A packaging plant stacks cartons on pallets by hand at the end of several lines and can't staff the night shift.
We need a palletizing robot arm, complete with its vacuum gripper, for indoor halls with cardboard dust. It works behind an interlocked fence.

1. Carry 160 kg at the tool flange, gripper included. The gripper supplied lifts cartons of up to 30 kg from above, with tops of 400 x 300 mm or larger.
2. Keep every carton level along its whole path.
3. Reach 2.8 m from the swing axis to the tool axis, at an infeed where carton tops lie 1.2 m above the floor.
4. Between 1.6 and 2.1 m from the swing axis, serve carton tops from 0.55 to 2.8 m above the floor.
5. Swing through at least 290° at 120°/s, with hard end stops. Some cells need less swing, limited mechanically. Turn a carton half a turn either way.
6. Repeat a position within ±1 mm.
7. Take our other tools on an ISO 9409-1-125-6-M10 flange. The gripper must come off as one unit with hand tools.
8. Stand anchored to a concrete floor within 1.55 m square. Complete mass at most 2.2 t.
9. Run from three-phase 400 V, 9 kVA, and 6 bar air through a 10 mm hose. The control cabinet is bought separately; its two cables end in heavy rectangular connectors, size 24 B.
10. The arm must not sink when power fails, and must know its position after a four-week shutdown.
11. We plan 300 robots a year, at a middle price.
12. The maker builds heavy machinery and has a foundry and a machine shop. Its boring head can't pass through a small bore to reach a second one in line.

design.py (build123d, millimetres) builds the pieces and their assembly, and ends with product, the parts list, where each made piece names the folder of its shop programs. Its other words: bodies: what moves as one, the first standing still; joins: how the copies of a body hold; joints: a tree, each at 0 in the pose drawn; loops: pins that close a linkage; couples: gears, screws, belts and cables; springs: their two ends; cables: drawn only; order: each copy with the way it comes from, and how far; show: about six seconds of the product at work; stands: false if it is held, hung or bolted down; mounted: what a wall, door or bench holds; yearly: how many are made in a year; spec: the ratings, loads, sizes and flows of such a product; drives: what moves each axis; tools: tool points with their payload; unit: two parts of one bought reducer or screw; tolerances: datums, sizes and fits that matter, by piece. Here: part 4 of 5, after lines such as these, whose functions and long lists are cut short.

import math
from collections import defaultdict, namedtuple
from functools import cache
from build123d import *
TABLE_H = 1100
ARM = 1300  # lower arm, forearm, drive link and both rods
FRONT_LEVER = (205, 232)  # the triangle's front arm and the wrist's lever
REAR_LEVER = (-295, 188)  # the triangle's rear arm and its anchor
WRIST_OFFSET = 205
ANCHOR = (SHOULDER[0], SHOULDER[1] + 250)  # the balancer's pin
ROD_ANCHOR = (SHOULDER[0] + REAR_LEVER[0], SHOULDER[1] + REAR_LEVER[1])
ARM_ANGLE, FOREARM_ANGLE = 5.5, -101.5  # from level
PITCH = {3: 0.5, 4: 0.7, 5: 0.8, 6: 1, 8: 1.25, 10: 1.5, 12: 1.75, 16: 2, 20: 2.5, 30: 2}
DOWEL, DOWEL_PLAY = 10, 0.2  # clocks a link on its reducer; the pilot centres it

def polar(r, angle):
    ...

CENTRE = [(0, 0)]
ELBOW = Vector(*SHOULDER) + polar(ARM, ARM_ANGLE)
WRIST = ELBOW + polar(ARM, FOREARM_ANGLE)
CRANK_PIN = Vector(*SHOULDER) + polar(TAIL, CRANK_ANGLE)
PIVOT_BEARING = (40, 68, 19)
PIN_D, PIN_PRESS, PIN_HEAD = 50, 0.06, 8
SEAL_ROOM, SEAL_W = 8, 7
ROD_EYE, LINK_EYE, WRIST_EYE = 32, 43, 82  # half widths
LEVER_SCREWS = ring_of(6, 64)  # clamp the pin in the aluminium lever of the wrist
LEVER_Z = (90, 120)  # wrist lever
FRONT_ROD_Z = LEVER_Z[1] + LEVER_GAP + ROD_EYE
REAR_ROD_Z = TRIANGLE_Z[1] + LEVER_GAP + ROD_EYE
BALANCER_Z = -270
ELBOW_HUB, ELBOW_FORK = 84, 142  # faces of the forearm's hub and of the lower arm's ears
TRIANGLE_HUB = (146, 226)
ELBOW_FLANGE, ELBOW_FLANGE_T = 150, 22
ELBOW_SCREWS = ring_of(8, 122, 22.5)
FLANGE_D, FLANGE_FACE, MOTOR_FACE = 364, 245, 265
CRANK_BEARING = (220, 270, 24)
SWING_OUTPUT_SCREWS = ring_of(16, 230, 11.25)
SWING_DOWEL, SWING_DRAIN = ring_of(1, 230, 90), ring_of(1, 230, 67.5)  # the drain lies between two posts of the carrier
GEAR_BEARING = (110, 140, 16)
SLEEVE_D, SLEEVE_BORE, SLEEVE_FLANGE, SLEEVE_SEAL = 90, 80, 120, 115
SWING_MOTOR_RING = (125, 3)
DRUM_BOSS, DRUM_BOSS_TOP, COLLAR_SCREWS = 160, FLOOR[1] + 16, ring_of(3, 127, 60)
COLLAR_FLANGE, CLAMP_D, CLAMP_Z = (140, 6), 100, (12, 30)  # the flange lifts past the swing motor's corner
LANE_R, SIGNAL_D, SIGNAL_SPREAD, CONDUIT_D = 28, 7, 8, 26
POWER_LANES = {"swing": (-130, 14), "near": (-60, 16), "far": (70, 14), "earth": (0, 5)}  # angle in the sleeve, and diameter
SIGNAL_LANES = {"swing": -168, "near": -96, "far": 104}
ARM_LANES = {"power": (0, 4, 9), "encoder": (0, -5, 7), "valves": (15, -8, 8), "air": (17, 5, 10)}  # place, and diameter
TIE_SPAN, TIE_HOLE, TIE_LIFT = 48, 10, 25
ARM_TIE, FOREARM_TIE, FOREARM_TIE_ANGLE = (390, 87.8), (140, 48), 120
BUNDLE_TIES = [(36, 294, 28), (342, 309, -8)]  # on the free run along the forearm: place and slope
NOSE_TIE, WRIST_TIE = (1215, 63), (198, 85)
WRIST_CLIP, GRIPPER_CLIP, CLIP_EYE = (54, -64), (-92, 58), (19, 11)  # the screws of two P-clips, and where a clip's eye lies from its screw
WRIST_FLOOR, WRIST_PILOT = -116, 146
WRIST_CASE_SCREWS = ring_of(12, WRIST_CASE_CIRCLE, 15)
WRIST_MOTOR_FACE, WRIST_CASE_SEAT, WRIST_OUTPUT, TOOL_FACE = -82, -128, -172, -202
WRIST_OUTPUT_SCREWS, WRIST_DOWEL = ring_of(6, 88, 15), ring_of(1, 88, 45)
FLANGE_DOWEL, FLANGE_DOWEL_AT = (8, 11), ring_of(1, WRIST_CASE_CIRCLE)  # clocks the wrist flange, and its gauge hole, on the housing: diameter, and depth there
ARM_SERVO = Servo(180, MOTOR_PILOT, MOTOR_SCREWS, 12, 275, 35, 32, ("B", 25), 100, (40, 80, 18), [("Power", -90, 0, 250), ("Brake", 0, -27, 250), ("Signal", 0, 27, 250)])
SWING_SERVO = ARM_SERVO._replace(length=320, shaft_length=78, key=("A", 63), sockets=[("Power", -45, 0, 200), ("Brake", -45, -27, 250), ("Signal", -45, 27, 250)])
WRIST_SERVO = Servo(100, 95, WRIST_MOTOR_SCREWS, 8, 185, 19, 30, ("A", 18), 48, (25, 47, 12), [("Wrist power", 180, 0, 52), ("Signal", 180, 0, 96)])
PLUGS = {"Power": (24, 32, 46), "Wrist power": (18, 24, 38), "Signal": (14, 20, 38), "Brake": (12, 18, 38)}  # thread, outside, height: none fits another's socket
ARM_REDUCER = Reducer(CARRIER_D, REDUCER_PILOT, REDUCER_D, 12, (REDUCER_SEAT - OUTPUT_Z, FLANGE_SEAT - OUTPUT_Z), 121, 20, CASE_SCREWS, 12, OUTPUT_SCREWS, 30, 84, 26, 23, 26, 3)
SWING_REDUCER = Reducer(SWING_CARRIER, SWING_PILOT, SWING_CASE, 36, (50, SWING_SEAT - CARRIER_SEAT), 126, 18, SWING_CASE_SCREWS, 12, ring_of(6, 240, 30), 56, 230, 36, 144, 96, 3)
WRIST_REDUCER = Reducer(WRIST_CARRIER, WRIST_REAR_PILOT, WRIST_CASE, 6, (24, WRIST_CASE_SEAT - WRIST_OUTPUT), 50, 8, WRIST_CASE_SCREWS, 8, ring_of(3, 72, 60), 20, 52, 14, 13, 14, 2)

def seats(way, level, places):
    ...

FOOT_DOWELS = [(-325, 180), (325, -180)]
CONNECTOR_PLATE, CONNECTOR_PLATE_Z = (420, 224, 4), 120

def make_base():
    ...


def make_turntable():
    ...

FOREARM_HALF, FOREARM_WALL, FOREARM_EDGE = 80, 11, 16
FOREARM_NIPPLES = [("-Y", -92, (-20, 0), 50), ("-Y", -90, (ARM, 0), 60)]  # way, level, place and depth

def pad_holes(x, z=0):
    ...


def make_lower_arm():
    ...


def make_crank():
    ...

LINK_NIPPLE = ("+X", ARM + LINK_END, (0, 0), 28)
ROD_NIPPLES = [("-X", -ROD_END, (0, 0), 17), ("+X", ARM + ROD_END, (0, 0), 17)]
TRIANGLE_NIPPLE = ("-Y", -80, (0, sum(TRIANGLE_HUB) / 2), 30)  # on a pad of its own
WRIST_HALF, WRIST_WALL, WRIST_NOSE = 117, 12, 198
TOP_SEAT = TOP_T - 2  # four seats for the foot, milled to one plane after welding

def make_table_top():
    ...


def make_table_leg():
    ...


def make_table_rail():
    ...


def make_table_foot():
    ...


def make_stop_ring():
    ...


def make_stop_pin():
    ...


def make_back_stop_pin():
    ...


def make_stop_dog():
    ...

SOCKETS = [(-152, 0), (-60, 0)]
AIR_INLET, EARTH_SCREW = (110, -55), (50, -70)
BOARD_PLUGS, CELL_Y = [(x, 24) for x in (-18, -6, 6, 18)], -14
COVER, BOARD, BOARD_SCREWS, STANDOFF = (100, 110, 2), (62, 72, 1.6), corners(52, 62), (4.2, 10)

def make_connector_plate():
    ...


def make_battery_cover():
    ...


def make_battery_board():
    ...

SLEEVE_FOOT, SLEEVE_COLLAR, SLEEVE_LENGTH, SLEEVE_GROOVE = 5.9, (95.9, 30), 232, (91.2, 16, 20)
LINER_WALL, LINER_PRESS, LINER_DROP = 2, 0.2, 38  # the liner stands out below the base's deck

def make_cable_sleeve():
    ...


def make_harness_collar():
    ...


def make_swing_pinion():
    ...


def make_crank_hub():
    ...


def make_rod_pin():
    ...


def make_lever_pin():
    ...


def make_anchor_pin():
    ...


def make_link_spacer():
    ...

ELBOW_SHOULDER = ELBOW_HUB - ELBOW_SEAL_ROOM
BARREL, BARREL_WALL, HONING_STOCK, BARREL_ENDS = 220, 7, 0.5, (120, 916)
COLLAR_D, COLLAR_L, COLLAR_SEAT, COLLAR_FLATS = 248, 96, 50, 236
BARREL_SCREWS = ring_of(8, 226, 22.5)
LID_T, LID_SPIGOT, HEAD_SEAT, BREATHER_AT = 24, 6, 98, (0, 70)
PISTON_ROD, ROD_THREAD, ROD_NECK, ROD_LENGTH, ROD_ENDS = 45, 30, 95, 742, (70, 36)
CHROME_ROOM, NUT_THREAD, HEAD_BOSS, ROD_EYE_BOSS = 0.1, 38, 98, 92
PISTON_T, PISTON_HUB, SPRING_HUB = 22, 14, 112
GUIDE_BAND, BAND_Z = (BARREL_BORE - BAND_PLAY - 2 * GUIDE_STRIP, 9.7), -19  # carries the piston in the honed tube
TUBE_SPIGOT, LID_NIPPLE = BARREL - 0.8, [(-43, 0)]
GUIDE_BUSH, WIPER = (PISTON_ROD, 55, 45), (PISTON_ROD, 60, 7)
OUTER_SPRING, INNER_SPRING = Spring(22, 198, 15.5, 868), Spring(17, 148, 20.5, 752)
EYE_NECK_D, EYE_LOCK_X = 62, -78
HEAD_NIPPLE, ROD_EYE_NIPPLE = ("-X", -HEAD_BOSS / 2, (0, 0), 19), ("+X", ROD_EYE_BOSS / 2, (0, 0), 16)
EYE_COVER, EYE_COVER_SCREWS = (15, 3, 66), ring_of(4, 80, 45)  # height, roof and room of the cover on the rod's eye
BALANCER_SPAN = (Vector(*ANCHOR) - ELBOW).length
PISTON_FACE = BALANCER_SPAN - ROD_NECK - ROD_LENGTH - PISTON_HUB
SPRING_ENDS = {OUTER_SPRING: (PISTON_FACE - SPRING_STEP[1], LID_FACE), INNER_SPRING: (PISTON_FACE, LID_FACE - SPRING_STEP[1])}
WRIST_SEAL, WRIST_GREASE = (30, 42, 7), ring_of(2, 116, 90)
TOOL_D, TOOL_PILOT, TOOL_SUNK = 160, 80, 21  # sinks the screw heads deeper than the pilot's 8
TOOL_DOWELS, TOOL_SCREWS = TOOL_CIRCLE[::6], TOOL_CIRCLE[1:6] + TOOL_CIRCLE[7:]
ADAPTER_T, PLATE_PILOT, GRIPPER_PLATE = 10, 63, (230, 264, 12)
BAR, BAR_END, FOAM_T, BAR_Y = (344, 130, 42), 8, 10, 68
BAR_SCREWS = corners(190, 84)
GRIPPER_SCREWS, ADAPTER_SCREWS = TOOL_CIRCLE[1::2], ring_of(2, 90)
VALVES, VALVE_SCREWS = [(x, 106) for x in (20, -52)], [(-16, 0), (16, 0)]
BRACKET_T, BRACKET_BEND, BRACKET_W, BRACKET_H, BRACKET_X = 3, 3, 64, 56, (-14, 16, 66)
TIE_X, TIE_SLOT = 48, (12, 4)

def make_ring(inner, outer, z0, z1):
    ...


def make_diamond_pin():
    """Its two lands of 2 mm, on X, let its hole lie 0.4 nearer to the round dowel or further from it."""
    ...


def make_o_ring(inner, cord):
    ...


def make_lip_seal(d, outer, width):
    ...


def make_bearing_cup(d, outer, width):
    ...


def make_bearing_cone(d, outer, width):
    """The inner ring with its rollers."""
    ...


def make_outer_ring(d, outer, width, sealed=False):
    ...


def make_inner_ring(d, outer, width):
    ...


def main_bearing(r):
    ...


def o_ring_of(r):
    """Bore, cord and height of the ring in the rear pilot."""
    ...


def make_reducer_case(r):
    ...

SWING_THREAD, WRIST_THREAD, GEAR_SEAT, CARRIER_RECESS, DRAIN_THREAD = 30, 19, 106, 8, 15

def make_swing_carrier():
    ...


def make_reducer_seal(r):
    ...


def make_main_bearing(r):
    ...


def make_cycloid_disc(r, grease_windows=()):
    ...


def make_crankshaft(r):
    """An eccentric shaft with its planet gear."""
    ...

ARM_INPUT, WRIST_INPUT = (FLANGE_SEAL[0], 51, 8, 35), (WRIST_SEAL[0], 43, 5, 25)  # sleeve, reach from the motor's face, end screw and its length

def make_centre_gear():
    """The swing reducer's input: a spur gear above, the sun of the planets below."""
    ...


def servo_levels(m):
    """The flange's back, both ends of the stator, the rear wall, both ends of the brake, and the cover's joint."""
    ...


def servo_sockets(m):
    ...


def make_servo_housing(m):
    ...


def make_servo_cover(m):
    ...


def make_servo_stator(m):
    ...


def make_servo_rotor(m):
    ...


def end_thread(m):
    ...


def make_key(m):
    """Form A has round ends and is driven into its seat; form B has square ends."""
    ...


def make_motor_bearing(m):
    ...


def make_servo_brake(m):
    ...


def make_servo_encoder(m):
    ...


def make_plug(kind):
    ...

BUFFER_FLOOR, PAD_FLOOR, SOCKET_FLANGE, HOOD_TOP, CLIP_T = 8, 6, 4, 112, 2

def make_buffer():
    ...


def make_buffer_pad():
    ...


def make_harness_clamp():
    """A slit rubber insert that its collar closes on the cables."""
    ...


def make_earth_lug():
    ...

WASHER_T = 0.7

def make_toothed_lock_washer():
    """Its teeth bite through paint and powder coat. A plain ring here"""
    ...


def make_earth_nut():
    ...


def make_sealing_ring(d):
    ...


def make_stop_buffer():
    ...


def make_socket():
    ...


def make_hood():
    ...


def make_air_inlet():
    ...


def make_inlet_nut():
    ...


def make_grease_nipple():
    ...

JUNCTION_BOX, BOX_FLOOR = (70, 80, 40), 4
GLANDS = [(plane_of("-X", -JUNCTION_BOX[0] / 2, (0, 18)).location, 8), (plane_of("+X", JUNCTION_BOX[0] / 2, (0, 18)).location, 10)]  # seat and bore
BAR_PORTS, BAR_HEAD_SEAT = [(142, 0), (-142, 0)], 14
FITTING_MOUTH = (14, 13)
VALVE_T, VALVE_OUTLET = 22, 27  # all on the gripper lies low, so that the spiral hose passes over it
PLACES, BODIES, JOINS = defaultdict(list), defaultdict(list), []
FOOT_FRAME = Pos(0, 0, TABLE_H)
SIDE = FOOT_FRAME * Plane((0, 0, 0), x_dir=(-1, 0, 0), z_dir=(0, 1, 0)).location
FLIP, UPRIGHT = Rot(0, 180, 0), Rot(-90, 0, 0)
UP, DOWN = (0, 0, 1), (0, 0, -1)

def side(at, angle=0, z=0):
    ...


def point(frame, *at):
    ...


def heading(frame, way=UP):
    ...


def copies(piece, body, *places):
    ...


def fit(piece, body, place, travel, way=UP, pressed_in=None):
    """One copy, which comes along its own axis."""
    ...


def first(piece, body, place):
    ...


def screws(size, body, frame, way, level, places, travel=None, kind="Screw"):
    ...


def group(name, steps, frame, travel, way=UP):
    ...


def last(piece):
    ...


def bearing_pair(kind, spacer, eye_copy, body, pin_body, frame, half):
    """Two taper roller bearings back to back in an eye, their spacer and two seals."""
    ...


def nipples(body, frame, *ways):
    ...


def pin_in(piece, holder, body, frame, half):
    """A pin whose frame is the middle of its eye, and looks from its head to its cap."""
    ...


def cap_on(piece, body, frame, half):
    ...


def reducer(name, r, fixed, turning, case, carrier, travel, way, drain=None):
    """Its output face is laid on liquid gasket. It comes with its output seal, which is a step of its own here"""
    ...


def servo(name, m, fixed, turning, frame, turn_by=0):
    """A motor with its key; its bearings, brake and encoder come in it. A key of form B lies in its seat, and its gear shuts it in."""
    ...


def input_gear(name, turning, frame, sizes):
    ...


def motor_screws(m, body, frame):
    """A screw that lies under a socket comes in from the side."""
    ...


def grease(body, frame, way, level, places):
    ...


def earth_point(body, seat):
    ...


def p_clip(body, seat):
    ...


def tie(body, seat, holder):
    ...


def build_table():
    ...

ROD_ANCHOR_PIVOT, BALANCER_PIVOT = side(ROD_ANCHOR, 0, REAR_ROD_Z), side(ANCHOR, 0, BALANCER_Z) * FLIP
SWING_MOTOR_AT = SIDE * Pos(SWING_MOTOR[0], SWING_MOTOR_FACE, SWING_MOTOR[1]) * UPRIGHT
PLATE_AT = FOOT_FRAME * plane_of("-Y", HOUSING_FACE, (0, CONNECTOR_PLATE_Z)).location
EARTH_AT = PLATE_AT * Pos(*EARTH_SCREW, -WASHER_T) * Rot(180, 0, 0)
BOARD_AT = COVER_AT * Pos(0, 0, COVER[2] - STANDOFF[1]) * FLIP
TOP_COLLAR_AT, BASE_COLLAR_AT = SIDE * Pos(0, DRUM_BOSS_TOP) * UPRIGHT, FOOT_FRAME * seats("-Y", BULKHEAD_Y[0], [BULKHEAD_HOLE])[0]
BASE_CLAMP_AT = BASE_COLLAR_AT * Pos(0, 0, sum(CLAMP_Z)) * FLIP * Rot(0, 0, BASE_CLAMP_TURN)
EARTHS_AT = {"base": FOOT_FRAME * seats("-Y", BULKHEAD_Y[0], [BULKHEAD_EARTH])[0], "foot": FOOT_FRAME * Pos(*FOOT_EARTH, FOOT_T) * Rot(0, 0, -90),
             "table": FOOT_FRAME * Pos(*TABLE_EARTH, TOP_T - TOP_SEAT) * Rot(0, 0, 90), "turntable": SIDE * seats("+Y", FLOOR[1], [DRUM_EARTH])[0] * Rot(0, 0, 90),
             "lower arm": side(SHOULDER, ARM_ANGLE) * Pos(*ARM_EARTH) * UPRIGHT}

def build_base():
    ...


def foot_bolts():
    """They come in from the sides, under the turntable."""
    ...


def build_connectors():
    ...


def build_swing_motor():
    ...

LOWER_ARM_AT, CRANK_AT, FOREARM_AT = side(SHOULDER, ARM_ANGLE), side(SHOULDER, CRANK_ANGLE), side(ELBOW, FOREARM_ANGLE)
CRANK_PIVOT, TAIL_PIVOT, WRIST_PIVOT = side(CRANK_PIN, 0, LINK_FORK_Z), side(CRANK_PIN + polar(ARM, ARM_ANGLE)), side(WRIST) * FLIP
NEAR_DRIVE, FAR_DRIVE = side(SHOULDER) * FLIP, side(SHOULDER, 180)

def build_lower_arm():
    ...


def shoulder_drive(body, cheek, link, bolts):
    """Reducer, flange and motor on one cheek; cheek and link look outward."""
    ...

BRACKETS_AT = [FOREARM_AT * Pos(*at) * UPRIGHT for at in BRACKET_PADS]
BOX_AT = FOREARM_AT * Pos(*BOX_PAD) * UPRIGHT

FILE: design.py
def build_forearm():
    steps = [first("Forearm", "forearm", FOREARM_AT), *bearing_pair("Elbow", "Elbow spacer", "Forearm-1", "forearm", "lower arm", FOREARM_AT, ELBOW_HUB),
             *bearing_pair("Pivot", "Wrist spacer", "Forearm-1", "forearm", "wrist", WRIST_PIVOT, WRIST_EYE), *nipples("forearm", FOREARM_AT, *FOREARM_NIPPLES)]
    for seat in BRACKETS_AT:
        steps += [fit("Harness bracket", "forearm", seat, 60), screws("M6x14", "forearm", seat, "+Z", BRACKET_T, pad_holes(0), 80)]
    return [*steps, fit("Junction box", "forearm", BOX_AT, 60), screws("M6x14", "forearm", BOX_AT, "+Z", BOX_FLOOR, pad_holes(0), 60), fit("Box lid", "forearm", BOX_AT, 30)]


WRIST_AXIS = side(WRIST) * Pos(WRIST_OFFSET, 0) * UPRIGHT
WRIST_MOTOR_AT, WRIST_LEVER_PIVOT = WRIST_AXIS * Pos(0, 0, WRIST_MOTOR_FACE), side(WRIST + Vector(*FRONT_LEVER), 0, FRONT_ROD_Z)
GRIPPER_AT = WRIST_AXIS * Pos(0, 0, TOOL_FACE - ADAPTER_T - GRIPPER_PLATE[2])
BARS_AT = [GRIPPER_AT * Pos(0, y) for y in (BAR_Y, -BAR_Y)]
VALVES_AT = [GRIPPER_AT * Pos(*at, GRIPPER_PLATE[2]) for at in VALVES]
WRIST_CLIP_AT = side(WRIST) * Pos(*WRIST_CLIP, -WRIST_HALF) * Rot(180, 0, -66)
GRIPPER_CLIP_AT = GRIPPER_AT * Pos(*GRIPPER_CLIP, GRIPPER_PLATE[2]) * Rot(0, 0, 90)


def build_wrist():
    output = WRIST_AXIS * Pos(0, 0, WRIST_OUTPUT)
    lid = [first("Wrist flange", "wrist", WRIST_AXIS), fit("Wrist input seal", "wrist", WRIST_MOTOR_AT * Pos(0, 0, -8 - WRIST_SEAL[2]), 30, pressed_in="Wrist flange-1"),
           *grease("wrist", WRIST_AXIS, "+Z", WRIST_MOTOR_FACE, WRIST_GREASE)]
    motor = [*servo("Wrist", WRIST_SERVO, "wrist", "wrist rotor", WRIST_MOTOR_AT), *input_gear("Wrist", "wrist rotor", WRIST_MOTOR_AT, WRIST_INPUT)]
    flange = [first("Tool flange", "flange", WRIST_AXIS), fit("Dowel 10x20", "flange", output * Pos(*WRIST_DOWEL[0], -DOWEL), 30, pressed_in="Tool flange-1")]
    return [first("Wrist housing", "wrist", side(WRIST)), pin_in("Lever pin", "Wrist housing-1", "wrist", WRIST_LEVER_PIVOT, ROD_EYE),
            screws("M6x25", "wrist", side(WRIST + Vector(*FRONT_LEVER)), "-Z", LEVER_Z[0] - PIN_HEAD, LEVER_SCREWS, kind="Countersunk screw"), *p_clip("wrist", WRIST_CLIP_AT),
            fit("Dowel 8x20", "wrist", WRIST_AXIS * Pos(*FLANGE_DOWEL_AT[0], WRIST_FLOOR + FLANGE_DOWEL[1]) * FLIP, 30, pressed_in="Wrist housing-1"),
            *group("wrist flange", lid, WRIST_AXIS, 70, DOWN),
            *reducer("Wrist", WRIST_REDUCER, "wrist", "flange", output, output, 40, DOWN, 0), screws("M8x50", "wrist", output, "-Z", WRIST_REDUCER.flange_z[0], WRIST_CASE_SCREWS, 90),
            *group("tool flange", flange, WRIST_AXIS, 30, DOWN), screws("M12x25", "flange", WRIST_AXIS, "-Z", TOOL_FACE + TOOL_SUNK, WRIST_OUTPUT_SCREWS),
            *group("wrist motor", motor, WRIST_AXIS, 450), *motor_screws(WRIST_SERVO, "wrist", WRIST_MOTOR_AT)]


def build_gripper():
    """It is built, hosed and leak-tested on a bench."""
    steps = [first("Gripper plate", "flange", GRIPPER_AT), fit("Gripper adapter", "flange", GRIPPER_AT * Pos(0, 0, GRIPPER_PLATE[2]), 30),
             screws("M6x20", "flange", GRIPPER_AT, "-Z", 0, ADAPTER_SCREWS, kind="Countersunk screw"),
             fit("Dowel 10x20", "flange", WRIST_AXIS * Pos(*TOOL_DOWELS[0], TOOL_FACE - ADAPTER_T), 40, pressed_in="Gripper adapter-1"), *p_clip("flange", GRIPPER_CLIP_AT)]
    for seat in VALVES_AT:
        steps += [fit("Valve", "flange", seat, 60), screws("M4x30", "flange", seat, "+Z", VALVE_T, VALVE_SCREWS)]
    for seat, angle in zip(BARS_AT, (0, 180)):
        chamber = seat * Rot(0, 0, angle)
        bar = [{"put": copies("Vacuum bar", "flange", chamber) + copies("Bar end", "flange", seat, seat * Rot(0, 0, 180)) + copies("Foam pad", "flange", chamber)},
               fit("Vacuum switch", "flange", seat * Pos(*BAR_PORTS[0]), 20), fit("Hose fitting", "flange", seat * Pos(*BAR_PORTS[1]), 20)]
        steps += [*group(last("Vacuum bar"), bar, seat, 80, DOWN), screws("M8x25", "flange", seat, "-Z", -BAR_HEAD_SEAT, BAR_SCREWS, 90)]
    return [*group("gripper", steps, GRIPPER_AT, 80, DOWN), screws("M10x45", "flange", GRIPPER_AT, "-Z", 0, GRIPPER_SCREWS, 120)]


TRIANGLE_PIVOT = side(ELBOW, 0, sum(TRIANGLE_HUB) / 2)
FRONT_PIVOT, REAR_PIVOT = side(ELBOW + Vector(*FRONT_LEVER), 0, FRONT_ROD_Z) * FLIP, side(ELBOW + Vector(*REAR_LEVER), 0, REAR_ROD_Z)
TRIANGLE_HALF = (TRIANGLE_HUB[1] - TRIANGLE_HUB[0]) / 2


def levelling_rod(body, place, *ends):
    steps = [first("Levelling rod", body, place), *nipples(body, place, *ROD_NIPPLES)]
    return steps + [s for pin_body, frame in ends for s in bearing_pair("Pivot", "Rod spacer", last("Levelling rod"), body, pin_body, frame, ROD_EYE)]


def build_linkage():
    link_at = side(CRANK_PIN, ARM_ANGLE)
    link = [first("Drive link", "link", link_at), *bearing_pair("Pivot", "Link spacer", "Drive link-1", "link", "forearm", TAIL_PIVOT, LINK_EYE), *nipples("link", link_at, LINK_NIPPLE)]
    front = levelling_rod("front rod", side(ELBOW + Vector(*FRONT_LEVER), FOREARM_ANGLE, FRONT_ROD_Z), ("triangle", FRONT_PIVOT), ("wrist", WRIST_LEVER_PIVOT))
    rear = levelling_rod("rear rod", side(ROD_ANCHOR, ARM_ANGLE, REAR_ROD_Z), ("turntable", ROD_ANCHOR_PIVOT), ("triangle", REAR_PIVOT))
    triangle = [first("Triangle", "triangle", side(ELBOW)), *bearing_pair("Elbow", "Triangle spacer", "Triangle-1", "triangle", "lower arm", TRIANGLE_PIVOT, TRIANGLE_HALF),
                *nipples("triangle", side(ELBOW), TRIANGLE_NIPPLE), pin_in("Rod pin", "Triangle-1", "triangle", FRONT_PIVOT, ROD_EYE), pin_in("Rod pin", "Triangle-1", "triangle", REAR_PIVOT, ROD_EYE),
                *group("front rod", front, FRONT_PIVOT, 100), *cap_on("Rod cap", "triangle", FRONT_PIVOT, ROD_EYE)]
    return [*group("forearm", build_forearm(), LOWER_ARM_AT, 500, (1, 0, 0)), fit("Elbow shaft", "lower arm", LOWER_ARM_AT * Pos(ARM, 0), 400, DOWN),
            screws("M10x35", "lower arm", LOWER_ARM_AT * Pos(ARM, 0), "-Z", -ELBOW_FORK - ELBOW_FLANGE_T + 11, ELBOW_SCREWS, 190),
            fit("Elbow sleeve", "lower arm", side(ELBOW, 0, ELBOW_SHOULDER), 160), *group("link", link, SIDE, 300, (0, 1, 0)),
            pin_in("Link pin", "Drive link-1", "link", CRANK_PIVOT, LINK_EYE), *cap_on("Fork cap", "link", CRANK_PIVOT, LINK_EYE),
            pin_in("Link pin", "Forearm-1", "forearm", TAIL_PIVOT, LINK_EYE), *cap_on("Fork cap", "forearm", TAIL_PIVOT, LINK_EYE),
            *group("wrist", build_wrist(), SIDE, 400, (1, 0, 0)), pin_in("Wrist pin", "Wrist housing-1", "wrist", WRIST_PIVOT, WRIST_EYE), *cap_on("Fork cap", "wrist", WRIST_PIVOT, WRIST_EYE),
            *group("triangle", triangle, SIDE, 160), *cap_on("Elbow cap", "lower arm", side(ELBOW, ARM_ANGLE, sum(TRIANGLE_HUB) / 2), TRIANGLE_HALF),
            *cap_on("Rod cap", "wrist", WRIST_LEVER_PIVOT, ROD_EYE), *group("rear rod", rear, SIDE, 400),
            *cap_on("Rod cap", "turntable", ROD_ANCHOR_PIVOT, ROD_EYE), *cap_on("Rod cap", "triangle", REAR_PIVOT, ROD_EYE)]


BALANCER_AT = side(ELBOW, math.degrees(math.atan2(ANCHOR[1] - ELBOW.Y, ANCHOR[0] - ELBOW.X)), BALANCER_Z)
BARREL_AXIS, STUB_PIVOT = BALANCER_AT * Rot(0, 90, 0), side(ELBOW, ARM_ANGLE, BALANCER_Z) * FLIP


def build_balancer():
    def station(x):
        return BARREL_AXIS * Pos(0, 0, x)

    rear, front = BARREL_ENDS
    lid, piston, rod_eye = station(front), station(PISTON_FACE), BALANCER_AT * Pos(BALANCER_SPAN, 0)
    JOINS.extend(["Balancer tube-1", f"Balancer collar-{k}", "weld"] for k in (1, 2))  # MIG fillets of 5
    # A press closes the springs until the rod's eye stops on the lid. To pin the balancer on, the lower arm stands upright and a jack
    # screw in the breather's hole holds the rod 15 mm out. The steps keep the lengths of the working pose
    end = [first("Rod eye", "balancer rod", rod_eye), *bearing_pair("Pivot", "Rod spacer", "Rod eye-1", "balancer rod", "turntable", BALANCER_PIVOT, ROD_EYE),
           *nipples("balancer rod", rod_eye, ROD_EYE_NIPPLE)]
    cartridge = [first("Balancer lid", "balancer", lid), fit("Guide bush", "balancer", station(front - 36), 60, DOWN, "Balancer lid-1"), fit("Grease nipple", "balancer", lid * Pos(*LID_NIPPLE[0], LID_T), 20),
                 fit("Wiper", "balancer", station(front + LID_T - WIPER[2] - 1), 20, pressed_in="Balancer lid-1"), fit("Balancer rod", "balancer rod", station(PISTON_FACE + PISTON_HUB), 600),
                 *group("rod eye", end, lid, 50), screws("M8x10", "balancer rod", rod_eye, "-Y", -ROD_THREAD / 2 - 10, [(EYE_LOCK_X, 0)], kind="Set screw"),
                 fit("Inner spring", "balancer", piston, 560, DOWN), fit("Outer spring", "balancer", station(SPRING_ENDS[OUTER_SPRING][0]), 560, DOWN),
                 fit("Spring guide", "balancer rod", piston, 420, DOWN), fit("Balancer piston", "balancer rod", piston, 90, DOWN),
                 fit("Piston nut", "balancer rod", station(PISTON_FACE - PISTON_T) * FLIP, 50),
                 {**first("Guide band", "balancer rod", station(PISTON_FACE + BAND_Z)), "in_place": "wound"}]
    head = [first("Balancer head", "balancer", BALANCER_AT), *bearing_pair("Pivot", "Rod spacer", "Balancer head-1", "balancer", "lower arm", STUB_PIVOT, ROD_EYE),
            fit("Breather", "balancer", BALANCER_AT * seats("-X", HEAD_SEAT, [BREATHER_AT])[0], 30), *nipples("balancer", BALANCER_AT, HEAD_NIPPLE)]
    steps = [first("Balancer tube", "balancer", station(rear + COLLAR_SEAT)), fit("Balancer collar", "balancer", station(rear + COLLAR_L) * FLIP, 60),
             fit("Balancer collar", "balancer", station(front - COLLAR_L), 60), *group("springs", cartridge, lid, 560), screws("M10x40", "balancer", lid, "+Z", LID_T - 2, BARREL_SCREWS),
             *group("balancer head", head, lid, 30, DOWN), screws("M10x40", "balancer", BALANCER_AT, "-X", HEAD_SEAT, BARREL_SCREWS, 200)]
    cover = rod_eye * Pos(0, 0, -ROD_EYE) * FLIP
    return [*group("balancer", steps, SIDE, 450, DOWN), *cap_on("Rod cap", "lower arm", STUB_PIVOT, ROD_EYE), *cap_on("Anchor cap", "turntable", BALANCER_PIVOT, ROD_EYE),
            fit("Eye cover", "balancer rod", cover, 40), screws("M4x20", "balancer rod", cover, "+Z", EYE_COVER[0] - 4, EYE_COVER_SCREWS)]


def tie_harness():
    return [tie("lower arm", LOWER_ARM_AT * Pos(*ARM_TIE) * Rot(90, 0, 0), "Lower arm-1"),
            tie("forearm", FOREARM_AT * Pos(*FOREARM_TIE, FOREARM_HALF) * Rot(0, 0, FOREARM_TIE_ANGLE) * FLIP, "Forearm-1"),
            tie("forearm", BRACKETS_AT[1] * Pos(TIE_X, 0, BRACKET_H), "Harness bracket-2"),
            tie("forearm", FOREARM_AT * Pos(NOSE_TIE[0], NOSE_TIE[1] - FOREARM_WALL - 1.5) * UPRIGHT, "Forearm-1"),
            tie("wrist", side(WRIST) * Pos(*WRIST_TIE, WRIST_HALF) * FLIP, "Wrist housing-1"),
            {"put": copies("Bundle tie", "forearm", *[FOREARM_AT * Pos(x, y) * Rot(0, 0, slope) for x, y, slope in BUNDLE_TIES]), "in_place": "tied"}]


def locating_pins():
    dowel, diamond = [FOOT_FRAME * Pos(*at, -TOP_SEAT) for at in FOOT_DOWELS]
    across = math.degrees(math.atan2(*FOOT_DOWELS[1][::-1])) + 90
    return [fit("Dowel 20x60", "frame", dowel, 40, pressed_in="Table top-1"), fit("Diamond pin", "frame", diamond * Rot(0, 0, across), 40, pressed_in="Table top-1")]


def build_robot():
    return [*build_table(), *locating_pins(), *earth_point("frame", EARTHS_AT["table"]), *group("base", build_base(), FOOT_FRAME, 60), *foot_bolts(),
            *build_connectors(), *build_swing_motor(), *group("lower arm", build_lower_arm(), SIDE, 500, (0, 1, 0)),
            *shoulder_drive("lower arm", NEAR_DRIVE, LOWER_ARM_AT * FLIP, "M16x110"), *shoulder_drive("crank", FAR_DRIVE, CRANK_AT, "M16x160"),
            *build_linkage(), *build_balancer(), *tie_harness(), *build_gripper()]


ORDER = build_robot()


# ---- Harness

CLAMP_TOP = DRUM_BOSS_TOP + CLAMP_Z[1]
FORWARD, BACKWARD = (1, 0, 0), (-1, 0, 0)


def along(body, frame, *points):
    """Points (x, y, z) of a cable's way; a fourth entry is its direction there."""
    return [(body, Vector(point(frame, *p[:3])), Vector(heading(frame, p[3])) if p[3:] else None) for p in points]


def filled(points):
    """Where no direction is given, a cable runs halfway between its neighbours'."""
    return [(body, at, way or (at - points[k - 1][1]).normalized() + (points[k + 1][1] - at).normalized()) for k, (body, at, way) in enumerate(points)]


def cable(d, finish, *legs):
    return {"d": d, "finish": finish, "through": [[body, [round(v, 1) for v in at], [round(v, 3) for v in way.normalized()]] for body, at, way in filled(sum(legs, []))]}


def plug_in(body, motor, m, k):
    kind, seat = servo_sockets(m)[k]
    return along(body, motor * seat, (0, 0, PLUGS[kind][2], DOWN))


def in_bundle(points, lane, start, end):
    """One line of a bundle between two holders. lane is its place in the section, whose X lies along start at the first and along end at the last."""
    sections = []
    for body, at, way in filled(points):
        way = way.normalized()
        before = sections[-1][1].z_dir if sections else way
        start = (start - (before + way) * (start.dot(way) / (1 + before.dot(way)))).normalized()
        sections.append((body, Plane(at, x_dir=start, z_dir=way)))
    twist = math.degrees(math.atan2(end.dot(sections[-1][1].y_dir), end.dot(start))) / (len(sections) - 1)
    return [(body, plane.from_local_coords(Vector(*lane).rotate(Axis.Z, k * twist)), plane.z_dir) for k, (body, plane) in enumerate(sections)]


def x_of(frame):
    return Vector(heading(frame, FORWARD))


def z_of(frame):
    return Vector(heading(frame))


# 1.1 m of harness lies free between the two clamps, in a loop in the base and up the sleeve: 165 degrees of swing twist it by 150 a metre
SWING_WAY = (along("frame", BASE_CLAMP_AT, (0, 0, CLAMP_Z[1], UP))
             + along("frame", FOOT_FRAME, (0, -132, 120), (38, -44, 72), (129, 47, 60), (94, 150, 56), (-8, 160, 74), (-58, 72, 104), (-18, 8, 172), (0, 0, 240, UP))
             + along("turntable", TOP_COLLAR_AT, (0, 0, CLAMP_Z[0], UP)))


def up_the_sleeve(inlet, row, lane):
    """From a socket's back or the air inlet through both clamps; lane is the place in them."""
    x, y = lane[0], -lane[1]
    return (along("frame", PLATE_AT, (inlet[0], inlet[1] + row, -16, DOWN)) + along("frame", BASE_CLAMP_AT, (x, y, CLAMP_Z[0] - 4, UP))
            + in_bundle(SWING_WAY, (x, y), x_of(BASE_CLAMP_AT), x_of(TOP_COLLAR_AT)) + along("turntable", TOP_COLLAR_AT, (x, y, CLAMP_Z[1], UP)))


def in_lane(points, lane):
    """Past its tie in the forearm the bundle makes half a turn, which brings hose and valve cable to the outside."""
    line, across = [], z_of(SIDE)
    for k, (body, at, way) in enumerate(filled(points)):
        place = Vector(*lane).rotate(Axis.Z, 60 * min(max(k - len(TO_THE_FOREARM) + 1, 0), 3))
        line.append((body, at + way.cross(across).normalized() * place.X + across * place.Y, way))
    return line


OUTSIDE = [(36, 294, 0), (139, 322, 0), (342, 309, 0), (500, 272, 0), (638, 236, 0), (716, 188, 0)]
CUFF_D, CUFF = 46, [(-62, 234, 0, (1, 0.45, 0)), (-2, 261, 0, (1, 0.45, 0))]  # gathers the lines where they leave the forearm
ELBOW_SLACK = [(515, -62, 38), (638, 48, -38), (761, -62, 38), (884, 44, -38), (1000, -66, 20)]  # waves in the lower arm, which the elbow draws out as it stretches
TO_THE_FOREARM = (along("turntable", SIDE, (0, CLAMP_TOP, 0, (0, 1, 0)), (55, 690, -20), (190, 790, -34))
                  + along("lower arm", LOWER_ARM_AT, (0, 0, -34), (250, 14, -20), (ARM_TIE[0], ARM_TIE[1] - TIE_LIFT, 0, FORWARD), *[(*at, FORWARD) for at in ELBOW_SLACK], (1095, -92, 0))
                  + along("forearm", FOREARM_AT, (162, -95, 0), (164, -18, 18), (*FOREARM_TIE, 51, tuple(polar(1, FOREARM_TIE_ANGLE)))))
ARM_WAY = TO_THE_FOREARM + along("forearm", FOREARM_AT, (45, 120, 22), (-48, 150, 0), (-88, 194, 0), *CUFF, *OUTSIDE, (758, 118, 0), (815, 46, 0), (905, 20, 0), (980, 48, 0, (1, 1, 0)))
# Over the wrist pivot the lines hang in a loop beside the motor, between a tie on the forearm's nose and one on the wrist's far wall
WRIST_LOOP = (along("forearm", FOREARM_AT, (NOSE_TIE[0], NOSE_TIE[1] + 18, 0, FORWARD))
              + along("wrist", side(WRIST), (86, -22, 20), (122, -66, 62), (156, -30, 90), (154, 44, 84), (*WRIST_TIE, 86, FORWARD)))
# Between their two clips, hose and valve leads are a preformed polyurethane spiral, the leads bonded inside its coils. It draws itself shut, 95 above the suction face,
# and stays taut as it wraps the flange: a turn either way stretches its 1600 of hose from 113 to 650
SPIRAL_AT, SPIRAL_R, SPIRAL_PITCH, SPIRAL_TURNS = WRIST_AXIS * Pos(-150, 114, -150) * Rot(90, 0, 180), 22, 11, 10.25
SPIRAL = [SPIRAL_AT * Pos(0, 0, SPIRAL_PITCH * k / 4) * Rot(0, 0, 90 * k) for k in range(round(4 * SPIRAL_TURNS) + 1)]
WRIST_LANES = {"power": (10, -5), "encoder": (11, 4), "air": (1, -1), 0: (-4, 6), 1: (-8, 2)}
FLANGE_LANES = {"air": (3, 0), 0: (-4.5, 2.7), 1: (-4.5, -2.7)}
POWER_SOCKET, SIGNAL_SOCKET = SOCKETS
NEAR_MOTOR_AT, FAR_MOTOR_AT, WRIST_AT = NEAR_DRIVE * Pos(0, 0, MOTOR_FACE), FAR_DRIVE * Pos(0, 0, MOTOR_FACE), side(WRIST)
BLACK, LIGHT, RED, PINK, GREEN = "black rubber", "#8c96a3 plastic", "#b3243f plastic", "#f0799f plastic", "#8fbf2a plastic"


def up_the_arm(name, finish, inlet, row, *legs):
    *lane, d = ARM_LANES[name]
    return cable(d, finish, up_the_sleeve(inlet, row, lane)[:-1], in_lane(ARM_WAY, lane), *legs)


MOTORS = {"swing": (SWING_MOTOR_AT, SWING_SERVO), "near": (NEAR_MOTOR_AT, ARM_SERVO), "far": (FAR_MOTOR_AT, ARM_SERVO)}


def to_motor(name, k, finish, row, *way):
    """Plug 0 takes the phases and the earth, plug 1 the brake, plug 2 the encoder."""
    angle, d = (SIGNAL_LANES[name] + (2 * k - 3) * SIGNAL_SPREAD, SIGNAL_D) if k else POWER_LANES[name]
    return cable(d, finish, up_the_sleeve(SIGNAL_SOCKET if k else POWER_SOCKET, row, tuple(polar(LANE_R, angle))[:2]), along("turntable", SIDE, *way), plug_in("turntable", *MOTORS[name], k))


def shoulder_and_swing_cables():
    cables = [to_motor("swing", 0, BLACK, 36, (2, 600, -23), (16, 662, -23)),
              to_motor("near", 0, LIGHT, 12, (58, 608, -72), (160, 580, -125), (236, 490, -175), (244, 472, -225), (305, 468, -340), (358, 560, -465)),
              to_motor("far", 0, BLACK, -12, (48, 606, 78), (150, 592, 130), (235, 535, 180), (238, 535, 235), (150, 630, 370), (115, 830, 450), (200, 1010, 500), (315, 1040, 514))]
    for k, shift in ((1, -1), (2, 1)):
        cables += [to_motor("swing", k, BLACK, 38 + 5 * shift, (-16 + 10 * shift, 630, -30 - 14 * shift), (-2 + 19 * shift, 728, -42 - 19 * shift)),
                   to_motor("near", k, BLACK, 18 + 5 * shift, (20, 640, -45 + 5 * shift), (40, 780 + 5 * shift, -100), (18, 802 + 5 * shift, -195),
                            (50, 805 + 5 * shift, -250), (165, 815 + 16 * shift, -330), (205, 825 + 27 * shift, -475)),
                   to_motor("far", k, BLACK, -2 + 5 * shift, (25, 600 + 5 * shift, 85), (140, 550 + 5 * shift, 140), (235, 495 + 8 * shift, 178),
                            (242, 495 + 8 * shift, 245), (165 + 6 * shift, 610, 400), (165 + 8 * shift, 750 - 20 * shift, 500))]
    return cables


def over_the_wrist(name, lift):
    """Through the loop at the pivot, and round the motor's front."""
    return in_bundle(WRIST_LOOP, WRIST_LANES[name], z_of(SIDE), z_of(SIDE)) + along("wrist", WRIST_AT, (262, 78 + lift, 52), (280, 72 + lift, -8))

def through_the_spiral(lane):
    """From the clip on the wrist to the one on the gripper."""
    def coil(frame, out=0, back=0):
        return along("wrist", frame, (SPIRAL_R + out, 0, -back, (0, 2 * math.pi * (SPIRAL_R + out), SPIRAL_PITCH)))

    lead_in = in_bundle(along("wrist", WRIST_CLIP_AT, (0, *CLIP_EYE, BACKWARD)) + coil(SPIRAL[0]), lane, z_of(WRIST_CLIP_AT), x_of(SPIRAL[0]))
    lead_out = in_bundle(coil(SPIRAL[-1]) + along("wrist", WRIST_AXIS, (-120, 14, -188, (0.5, 0.7, -0.5))) + along("flange", GRIPPER_CLIP_AT, (0, *CLIP_EYE, FORWARD)), lane, x_of(SPIRAL[-1]), -z_of(GRIPPER_CLIP_AT))
    return lead_in + [at for frame in SPIRAL[1:-1] for at in coil(frame, *lane)] + lead_out


def to_the_gripper(name, lift):
    over_the_wall = along("wrist", WRIST_AT, (262, 80 + lift, -72), (222, 76 + lift, -122), (170, 48 + lift, -136), (108, -12 + lift, -134))
    return over_the_wrist(name, lift) + over_the_wall + through_the_spiral(FLANGE_LANES[name])


def past_the_box(y, z):
    return along("forearm", FOREARM_AT, (1022, y + 4, z - 40), (1068, y + 4, z), (1135, y - 4, z))


def wrist_cables():
    (inlet, _), (outlet, _) = GLANDS
    cables = [up_the_arm("power", BLACK, POWER_SOCKET, -36, past_the_box(104, 58), over_the_wrist("power", -20),
                         along("wrist", WRIST_AT, (240, 30, -68), (170, -8, -76), (104, -26, -66), (88, -30, -30)), plug_in("wrist", WRIST_MOTOR_AT, WRIST_SERVO, 0)),
              up_the_arm("encoder", BLACK, SIGNAL_SOCKET, -22, past_the_box(108, 48), over_the_wrist("encoder", -10),
                         along("wrist", WRIST_AT, (240, 46, -66), (170, 26, -72), (112, 16, -58), (94, 14, -26)), plug_in("wrist", WRIST_MOTOR_AT, WRIST_SERVO, 1)),
              up_the_arm("valves", RED, SIGNAL_SOCKET, -38, along("forearm", BOX_AT * inlet, (0, 0, 20, DOWN), (0, 0, -8, DOWN))),
              up_the_arm("air", PINK, AIR_INLET, 0, past_the_box(94, 50), to_the_gripper("air", 14), along("flange", VALVES_AT[1], (-30, 0, VALVE_T / 2, FORWARD))),
              cable(CONDUIT_D, BLACK, along("forearm", FOREARM_AT, CUFF[1], *OUTSIDE[:-1], (*OUTSIDE[-1], (1, -1, 0)))),  # the conduit round the motor's cables
              cable(CUFF_D, LIGHT, along("forearm", FOREARM_AT, *CUFF)),  # its end cuff
              cable(10, PINK, along("flange", VALVES_AT[1], (30, 0, VALVE_T / 2, FORWARD)), along("flange", VALVES_AT[0], (-30, 0, VALVE_T / 2, FORWARD)))]
    to_ejectors = [[(-82, 120, 38), (-124, 116, 30)], [(-20, 87, 38), (-62, 63, 30), (-95, 15, 18), (-130, -22, 15)]]
    to_switches = [[(-14, 125, 39), (50, 123, 38), (100, 80, 22)], [(62, 132, 30), (84, 60, 16), (100, -44, 18)]]
    for k, (valve, bar) in enumerate(zip(VALVES_AT[::-1], BARS_AT)):
        port = (-5, 3 - 6 * k)
        cables += [cable(6, PINK, along("flange", valve, (*port, VALVE_OUTLET, (*port, 0))), along("flange", GRIPPER_AT, *to_ejectors[k]),
                         along("flange", bar * Pos(*BAR_PORTS[1]), (0, *FITTING_MOUTH, (0, -1, 0)))),
                   cable(5, PINK, along("forearm", BOX_AT * outlet, (5 * k - 2.5, 0, -8, UP), (5 * k - 2.5, 0, 20, UP)), to_the_gripper(k, 6 - 6 * k),
                         along("flange", GRIPPER_AT, (-106 + 4 * k, 135, 24 - 7 * k)), along("flange", valve, (-26, 58 + 6 * k, VALVE_T / 2 - 6 * k), (0, 34, VALVE_T / 2, (0, -1, 0)))),
                   cable(4, BLACK, along("flange", valve, (7, 20 + 8 * k, VALVE_T / 2 + 7, (1, 0, 0.6))), along("flange", GRIPPER_AT, *to_switches[k]),
                         along("flange", bar * Pos(*BAR_PORTS[0]), (-15, 0, 20, FORWARD)))]
    return cables


def earth_leads():
    def lug(body, name, way):
        return along(body, EARTHS_AT[name], (-26, 0, WASHER_T + 3.5, way))

    angle, d = POWER_LANES["earth"]
    over_the_shoulder = (along("turntable", SIDE, (118, 520, 6), (88, 600, -10), (80, 680, -38), (195, 776, -52))
                         + along("lower arm", LOWER_ARM_AT, (0, 0, -54), (250, 14, -40), (ARM_TIE[0], ARM_TIE[1] - TIE_LIFT, -19.5, FORWARD), (470, 76, -8), (515, 98, 0)))
    return [cable(d, GREEN, along("frame", EARTH_AT, (-26, 0, 3.5, BACKWARD)), along("frame", PLATE_AT, (-2, -44, -34), (27, 58, -150), (32, 68, -210)), lug("frame", "base", FORWARD)),
            cable(d, GREEN, lug("frame", "foot", BACKWARD), lug("frame", "table", FORWARD)),
            cable(d, GREEN, up_the_sleeve(POWER_SOCKET, 48, tuple(polar(LANE_R, angle))[:2]), along("turntable", SIDE, (55, 570, 14), (100, 540, 26), (122, 502, 6)), lug("turntable", "turntable", FORWARD)),
            cable(d, GREEN, lug("turntable", "turntable", BACKWARD), over_the_shoulder, lug("lower arm", "lower arm", FORWARD))]


def supply_cables():
    """From the cabinet; from the battery board, with a loop to draw its cover out; and the base's earth."""
    floor = 12 - TABLE_H - CONNECTOR_PLATE_Z
    cables = [cable(24, BLACK, along("frame", PLATE_AT, (x, 0, CONNECTOR_PLATE[2] + HOOD_TOP, UP), (x, -50, 210), (x, -200, 275), (x, -900, 290), (x, floor, 520, UP))) for x, _ in SOCKETS]
    cables += [cable(3, RED, along("frame", BOARD_AT, (*at, 8, UP)), along("frame", PLATE_AT, (-140, 4 * k - 62, -100), (-90, 4 * k - 95, -175), (-45, 4 * k - 85, -110),
                                                                         (SIGNAL_SOCKET[0] + 4 * k - 6, -48, -16, UP))) for k, at in enumerate(BOARD_PLUGS)]
    return [*cables, cable(5, GREEN, along("frame", PLATE_AT, (POWER_SOCKET[0], -48, -16, DOWN), (-110, -72, -55), (-25, -72, -26)), along("frame", EARTH_AT, (-26, 0, 3.5, (1, 0, 0))))]


CABLES = supply_cables() + earth_leads() + shoulder_and_swing_cables() + wrist_cables()


YELLOW, GREY, STEEL, DARK = "#f2b410 paint", "#b4bec6 paint", "steel", "blackened steel"
# The foundry delivers A356 aged to T6
IRON, DUCTILE, CAST_ALUMINIUM, ALUMINIUM = "cast iron", "ductile iron", "aluminium A356", "aluminium 6061-T6"
MILD, C45, ALLOY, ACETAL = "mild steel S235", "steel C45", "alloy steel 42CrMo4", "acetal (POM)"
MADE = [(("Table top", "Table leg", "Table rail", "Table foot"), MILD, "#6f9cc0 paint"),
        (("Motor flange",), IRON, YELLOW),
        (("Base", "Turntable", "Lower arm", "Crank", "Drive link", "Triangle", "Levelling rod", "Balancer head", "Rod eye"), DUCTILE, YELLOW),
        (("Forearm", "Wrist housing"), CAST_ALUMINIUM, YELLOW),
        (("Stop ring", "Balancer tube", "Balancer collar", "Balancer lid"), MILD, YELLOW),
        (("Stop dog",), "structural steel S355", "black paint"),
        (("Stop pin", "Back stop pin"), "structural steel S355", DARK),
        (("Connector plate", "Battery cover", "Harness bracket"), MILD, GREY),
        (("Rod pin", "Lever pin", "Anchor pin", "Link pin", "Wrist pin", "Elbow shaft"), ALLOY, YELLOW),
        (("Rod cap", "Anchor cap", "Fork cap", "Elbow cap", "Eye cover"), C45, YELLOW),
        (("Rod spacer", "Link spacer", "Wrist spacer", "Elbow spacer", "Triangle spacer", "Elbow sleeve", "Crank hub", "Cable sleeve", "Balancer piston"), C45, STEEL),
        (("Tool flange",), C45, "zinc steel"),
        (("Balancer rod",), C45, "chrome"),
        (("Swing pinion",), "case-hardening steel 16MnCr5", STEEL),
        (("Outer spring", "Inner spring"), "spring steel", STEEL),
        (("Spring guide",), ACETAL, "white plastic"),
        (("Wrist flange",), ALUMINIUM, YELLOW),
        (("Gripper adapter", "Gripper plate", "Harness collar"), ALUMINIUM, "aluminium"),
        (("Battery board",), "FR4", "green plastic")]


def item(name, grams, finish=STEEL, material="steel", threads=()):
    return {"bought": name, "grams": grams, "finish": finish, "material": material, **({"threads": list(threads)} if threads else {})}


def thread(male, d, z0, z1, places=CENTRE, pitch=None, frame=Pos()):
    return [{"male": male, "d": d, "pitch": pitch or PITCH[d], "from": point(frame, *at, z0), "to": point(frame, *at, z1)} for at in places]


def rubber(name, grams):
    return item(name, grams, "black rubber", "rubber NBR")


def reducer_parts(name, r, sold_as, grams, threads=()):
    parts = ("reducer case", "reducer carrier", "main bearing", "cycloid disc", "crankshaft")
    return {**{f"{name} {part}": item(sold_as, g, YELLOW if part == "reducer case" else STEEL, threads=threads if part == "reducer carrier" else ()) for part, g in zip(parts, grams)},
            f"{name} output seal": rubber(f"lip seal NBR {r.carrier} x {main_bearing(r)[1]} x {r.race // 2}", grams[-1]), f"{name} O-ring": {"bought": "ORING {}x{}".format(*o_ring_of(r)[:2])}}


def servo_parts(name, m, sold_as, grams):
    cover = servo_levels(m)[-1]
    sockets = [(seat.position.Z > cover, t) for kind, seat in servo_sockets(m) for t in thread(True, PLUGS[kind][0], 14, 2, pitch=1, frame=seat)]
    threads = {"housing": [t for on_cover, t in sockets if not on_cover], "cover": [t for on_cover, t in sockets if on_cover], "rotor": thread(False, end_thread(m), -m.shaft_length, 20 - m.shaft_length)}
    looks = {"housing": ("#23262e paint", "aluminium"), "cover": ("#23262e paint", "aluminium"), "stator": ("copper", "steel"), "rotor": (STEEL, "steel"), "brake": (DARK, "steel"),
             "encoder": ("grey plastic", "aluminium"), "bearing": (STEEL, "steel"), "cap": ("aluminium", "aluminium")}
    return {f"{name} motor {part}": item(sold_as, g, *look, threads.get(part, ())) for (part, look), g in zip(looks.items(), grams)}


def screw_entry(name):
    """Those on the outside of the arm are painted over with it."""
    kind, size = name.split(",")[0].rsplit(" ", 1)
    painted = size in ("M4x20", "M6x25", "M8x25", "M10x25", "M10x30", "M10x35", "M10x40", "M12x70")
    return {"bought": {"Screw": "ISO4762", "Countersunk screw": "ISO10642", "Set screw": "ISO4026"}[kind] + " " + size, "finish": YELLOW if painted else DARK}


def bearing_parts(name, parts, sold_as, grams):
    return {f"{name} {part}": item(sold_as, g) for part, g in zip(parts, grams)}


SWING_GEAR, ARM_GEAR, WRIST_GEAR = "hollow cycloidal reducer 320C, 35.6:1, 3136 N m", "cycloidal reducer 500N, 141:1, 4900 N m", "cycloidal reducer 60N, 81:1, 600 N m"
VACUUM_BAR, CONNECTOR, BOX = "foam area gripper 360 x 130 with ejector", "heavy-duty modular connector 24 B, 690 V 70 A", "junction box 80 x 70 x 40 with terminals and glands, IP65"
BOUGHT = {
    **{name: screw_entry(name) for name in PLACES if "crew " in name},
    **{f"Sealing ring M{d}": item(f"copper sealing ring DIN 7603 A {d} x {d + 4} x 1", round(0.07 * d, 1), "copper", "copper") for d in (5, 6, 8, 10)},
    "Earth lug": item("ring terminal M6, 6 mm2", 2, "copper", "copper"), "Earth nut": {"bought": "ISO4032 M6"}, "Toothed lock washer": item("toothed lock washer DIN 6797 A 6.4", 0.3),
    "Motor O-ring": {"bought": "ORING {}x{}".format(*SWING_MOTOR_RING)},
    "Harness clamp": rubber("slit multi-cable clamping insert, 100 x 18", 160),
    "Dowel 20x60": {"bought": "ISO2338 20x60"}, "Diamond pin": item("diamond locating pin, shank 20 r6, head 19.9, 60 long", 105),
    **{f"Dowel {size}": {"bought": f"ISO2338 {size}"} for size in ("8x20", "10x20", "10x70", "16x40", "20x40")}, "Standoff": {"bought": "STANDOFF M3x10"}, "Sleeve O-ring": {"bought": "ORING 91x3"},
    "Key": item("parallel key DIN 6885 B 10 x 8 x 25", 16), "Long key": item("parallel key DIN 6885 A 10 x 8 x 63", 38), "Small key": item("parallel key DIN 6885 A 6 x 6 x 18", 5),
    "Piston nut": item("prevailing-torque nut DIN 985 M30 x 2", 210, threads=thread(False, ROD_THREAD, 0, 30)),
    **reducer_parts("Swing", SWING_REDUCER, SWING_GEAR, (24000, 38000, 2000, 5000, 1400, 200), thread(False, 16, 0, SWING_THREAD, SWING_OUTPUT_SCREWS)),
    **reducer_parts("Arm", ARM_REDUCER, ARM_GEAR, (14000, 22000, 1800, 4400, 500, 150), thread(False, 10, CARRIER_RECESS, CARRIER_RECESS + DRAIN_THREAD)),
    **reducer_parts("Wrist", WRIST_REDUCER, WRIST_GEAR, (2600, 2200, 150, 400, 80, 20), thread(False, 12, 0, WRIST_THREAD - 1, WRIST_OUTPUT_SCREWS) + thread(False, 10, 0, DRAIN_THREAD)),
    "Centre gear": item(SWING_GEAR, 10500), "Arm input gear": item(ARM_GEAR, 260), "Wrist input gear": item(WRIST_GEAR, 100),
    **servo_parts("Swing", SWING_SERVO, "AC servo motor 400 V 7.5 kW 48 N m, 24 V brake 72 N m, absolute encoder, PTC thermal protector", (5000, 900, 15500, 10500, 3800, 300, 370)),
    **servo_parts("Arm", ARM_SERVO, "AC servo motor 400 V 5.5 kW 35 N m, 24 V brake 72 N m, absolute encoder, PTC thermal protector", (4500, 900, 11000, 7500, 3800, 300, 370)),
    **servo_parts("Wrist", WRIST_SERVO, "AC servo motor 400 V 1.5 kW 4.9 N m, 24 V brake 7.8 N m, absolute encoder, PTC thermal protector", (1000, 170, 2500, 1500, 650, 90, 80, 40)),
    **{f"{kind} plug": item(f"keyed circular plug M{d}, {rating}", 5 * d, "black plastic", "aluminium", thread(False, d, 3, 14, pitch=1))
       for (kind, (d, *_)), rating in zip(PLUGS.items(), ("4 poles, 600 V 46 A", "6 poles, 600 V 20 A", "10 poles, 60 V 3 A", "2 poles, 60 V 4 A"))},
    **bearing_parts("Pivot bearing", ("cup", "cone"), "taper roller bearing 32008, 40 x 68 x 19", (90, 180)),
    **bearing_parts("Elbow bearing", ("cup", "cone"), "taper roller bearing 32014, 70 x 110 x 25", (290, 550)),
    **bearing_parts("Gear bearing", ("outer ring", "inner ring"), "ball bearing 61822 C3, 110 x 140 x 16", (220, 280)),
    **bearing_parts("Crank bearing", ("outer ring", "inner ring"), "sealed ball bearing 61844-2RS C3, 220 x 270 x 24, greased for life", (1300, 1700)),
    "Pivot seal": rubber("lip seal NBR 50 x 68 x 7", 22), "Elbow seal": rubber("lip seal NBR 90 x 110 x 8", 45), "Sleeve seal": rubber("lip seal NBR 90 x 115 x 12", 75),
    "Input seal": rubber("lip seal NBR 48 x 68 x 8", 26), "Wrist input seal": rubber("lip seal NBR 30 x 42 x 7", 9), "Wiper": rubber("rod wiper NBR 45 x 60 x 7", 15),
    "Guide bush": item("plain bearing bush ISO 2795 45 x 55 x 45, oiled bronze", 230, "bronze", "sintered bronze"),
    "Guide band": {**item("piston guide strip 9.7 x 1.5, bronze-filled PTFE, 640 cut from the roll", 29, "#6b5a3c plastic", "PTFE"), "flexible": True},
    "Sleeve liner": item("PE-UHMW liner tube 80 x 2 x 270", 125, "white plastic", "HDPE"),
    "P-clip": item("rubber-lined P-clip DIN 3016, 18 x 15", 14, "zinc steel"),
    "Buffer": item("polyurethane buffer 60 x 90 x 45 on a steel plate", 520, "#d9dc7a plastic", "steel"),
    "Buffer pad": item("polyurethane buffer 60 x 90 x 20 on a steel plate", 320, "#d9dc7a plastic", "steel"),
    "Stop buffer": item("polyurethane buffer sleeve 80 x 50 x 40", 145, "#d9dc7a plastic", "TPU"),
    "Cable tie": item("cable tie 7.6 x 200", 3, "white plastic", "PA6"), "Bundle tie": item("cable tie 4.8 x 160", 1, "white plastic", "PA6"),
    "Socket": item(CONNECTOR, 380, GREY, "aluminium"), "Hood": item(CONNECTOR, 420, GREY, "aluminium"),
    "Air inlet": item("bulkhead push-in union 10 mm, M16 x 1.5", 45, DARK, "brass", thread(True, 16, 0, -20, pitch=1.5)), "Inlet nut": {"bought": "ISO4035 M16x1.5"},
    "Grease nipple": item("grease nipple DIN 71412 M6", 3, threads=thread(True, 6, 0, -6)),
    "Breather": item("sintered breather M10", 12, "bronze", "brass", thread(True, 10, 0, -8)),
    "Junction box": item(BOX, 130, GREY, "aluminium"), "Box lid": item(BOX, 50, GREY, "aluminium"),
    "Vacuum bar": item(VACUUM_BAR, 2400, "#2f55a8 paint", "aluminium", thread(False, 10, 0, -10, BAR_PORTS)), "Bar end": item(VACUUM_BAR, 130, GREY, "aluminium"),
    "Foam pad": item(VACUUM_BAR, 90, "#202226 plastic", "foam"),
    "Hose fitting": item("push-in swivel elbow 6 mm, M10", 14, "nickel", "brass", thread(True, 10, 0, -8)),
    "Vacuum switch": item("vacuum switch 24 V, M10", 45, "grey plastic", "brass", thread(True, 10, 0, -8)),
    "Valve": item("solenoid valve 3/2, 24 V 2 W", 160, "aluminium", "aluminium")}
PLANNED_THREADS = {"Balancer rod": thread(True, ROD_THREAD, -ROD_ENDS[0], NUT_THREAD - ROD_ENDS[0]) + thread(True, ROD_THREAD, ROD_LENGTH + ROD_ENDS[1], ROD_LENGTH + 5),
                   "Rod eye": thread(False, ROD_THREAD, ROD_NECK, ROD_NECK - ROD_ENDS[1] - 4, frame=Rot(0, -90, 0))}


def hinge(name, on, moves, frame, way=UP, **more):
    return {"name": name, "type": "hinge", "on": on, "moves": moves, "at": point(frame), "axis": heading(frame, way), **more}


def loop(a, b, frame):
    return {"between": [a, b], "at": point(frame), "axis": heading(SIDE)}


def drive(joint, motor, k, rated, peak, speed):
    return {"joint": joint, "by": [f"{motor} motor stator-{k}", f"{motor} motor rotor-{k}"], "rated": rated, "peak": peak, "speed": speed, "brake": True}


def placed(name, piece):
    return [place * piece for place in PLACES[name]]


if __name__ == "__main__":
    assembly = Compound(children=[
        *placed("Table foot", make_table_foot()),  # Table foot
        *placed("Table leg", make_table_leg()),  # Table leg
        *placed("Table rail", make_table_rail()),  # Table rail
        *placed("Table top", make_table_top()),  # Table top
        *placed("Diamond pin", make_diamond_pin()),  # Diamond pin
        *placed("Stop ring", make_stop_ring()),  # Stop ring
        *placed("Stop pin", make_stop_pin()),  # Stop pin
        *placed("Back stop pin", make_back_stop_pin()),  # Back stop pin
        *placed("Stop buffer", make_stop_buffer()),  # Stop buffer
        *placed("Base", make_base()),  # Base
        *placed("Cable sleeve", make_cable_sleeve()),  # Cable sleeve
        *placed("Sleeve liner", make_ring(SLEEVE_BORE - 2 * LINER_WALL, SLEEVE_BORE + LINER_PRESS, -LINER_DROP, SLEEVE_LENGTH)),  # Sleeve liner
        *placed("Sleeve O-ring", make_o_ring(91, 3)),  # Sleeve O-ring
        *placed("Turntable", make_turntable()),  # Turntable
        *placed("Sleeve seal", make_lip_seal(SLEEVE_D, SLEEVE_SEAL, 12)),  # Sleeve seal
        *placed("Gear bearing outer ring", make_outer_ring(*GEAR_BEARING)),  # Gear bearing outer ring
        *placed("Gear bearing inner ring", make_inner_ring(*GEAR_BEARING)),  # Gear bearing inner ring
        *placed("Centre gear", make_centre_gear()),  # Centre gear
        *placed("Swing reducer case", make_reducer_case(SWING_REDUCER)),  # Swing reducer case
        *placed("Swing main bearing", make_main_bearing(SWING_REDUCER)),  # Swing main bearing
        *placed("Swing reducer carrier", make_swing_carrier()),  # Swing reducer carrier
        *placed("Swing cycloid disc", make_cycloid_disc(SWING_REDUCER, SWING_DRAIN)),  # Swing cycloid disc
        *placed("Swing crankshaft", make_crankshaft(SWING_REDUCER)),  # Swing crankshaft
        *placed("Swing output seal", make_reducer_seal(SWING_REDUCER)),  # Swing output seal
        *placed("Swing O-ring", make_o_ring(*o_ring_of(SWING_REDUCER)[:2])),  # Swing O-ring
        *placed("Stop dog", make_stop_dog()),  # Stop dog
        *placed("Rod pin", make_rod_pin()),  # Rod pin
        *placed("Lever pin", make_lever_pin()),  # Lever pin
        *placed("Anchor pin", make_anchor_pin()),  # Anchor pin
        *placed("Buffer", make_buffer()),  # Buffer
        *placed("Buffer pad", make_buffer_pad()),  # Buffer pad
        *placed("Grease nipple", make_grease_nipple()),  # Grease nipple
        *placed("Sealing ring M6", make_sealing_ring(6)),  # Sealing ring M6
        *placed("Harness collar", make_harness_collar()),  # Harness collar
        *placed("Harness clamp", make_harness_clamp()),  # Harness clamp
        *placed("Connector plate", make_connector_plate()),  # Connector plate
        *placed("Socket", make_socket()),  # Socket
        *placed("Hood", make_hood()),  # Hood
        *placed("Air inlet", make_air_inlet()),  # Air inlet
        *placed("Inlet nut", make_inlet_nut()),  # Inlet nut
        *placed("Toothed lock washer", make_toothed_lock_washer()),  # Toothed lock washer
        *placed("Earth lug", make_earth_lug()),  # Earth lug
        *placed("Earth nut", make_earth_nut()),  # Earth nut
        *placed("Standoff", make_ring(3, STANDOFF[0], 0, STANDOFF[1])),  # Standoff
        *placed("Battery cover", make_battery_cover()),  # Battery cover
        *placed("Battery board", make_battery_board()),  # Battery board
        *placed("Swing motor housing", make_servo_housing(SWING_SERVO)),  # Swing motor housing
        *placed("Swing motor stator", make_servo_stator(SWING_SERVO)),  # Swing motor stator
        *placed("Swing motor brake", make_servo_brake(SWING_SERVO)),  # Swing motor brake
        *placed("Swing motor encoder", make_servo_encoder(SWING_SERVO)),  # Swing motor encoder
        *placed("Swing motor cover", make_servo_cover(SWING_SERVO)),  # Swing motor cover
        *placed("Swing motor bearing", make_motor_bearing(SWING_SERVO)),  # Swing motor bearing
        *placed("Swing motor rotor", make_servo_rotor(SWING_SERVO)),  # Swing motor rotor
        *placed("Key", make_key(ARM_SERVO)),  # Key
        *placed("Long key", make_key(SWING_SERVO)),  # Long key
        *placed("Swing pinion", make_swing_pinion()),  # Swing pinion
        *placed("Motor O-ring", make_o_ring(*SWING_MOTOR_RING)),  # Motor O-ring
        *placed("Power plug", make_plug("Power")),  # Power plug
        *placed("Signal plug", make_plug("Signal")),  # Signal plug
        *placed("Brake plug", make_plug("Brake")),  # Brake plug
        *placed("Wrist power plug", make_plug("Wrist power")),  # Wrist power plug
        *placed("Crank", make_crank()),  # Crank
        *placed("Pivot bearing cup", make_bearing_cup(*PIVOT_BEARING)),  # Pivot bearing cup
        *placed("Pivot bearing cone", make_bearing_cone(*PIVOT_BEARING)),  # Pivot bearing cone
        *placed("Pivot seal", make_lip_seal(PIN_D, PIVOT_BEARING[1], SEAL_W)),  # Pivot seal
        *placed("Link spacer", make_link_spacer()),  # Link spacer
        *placed("Lower arm", make_lower_arm()),  # Lower arm
        *placed("Crank hub", make_crank_hub()),  # Crank hub
        *placed("Crank bearing outer ring", make_outer_ring(*CRANK_BEARING, sealed=True)),  # Crank bearing outer ring
        *placed("Crank bearing inner ring", make_inner_ring(*CRANK_BEARING)),  # Crank bearing inner ring
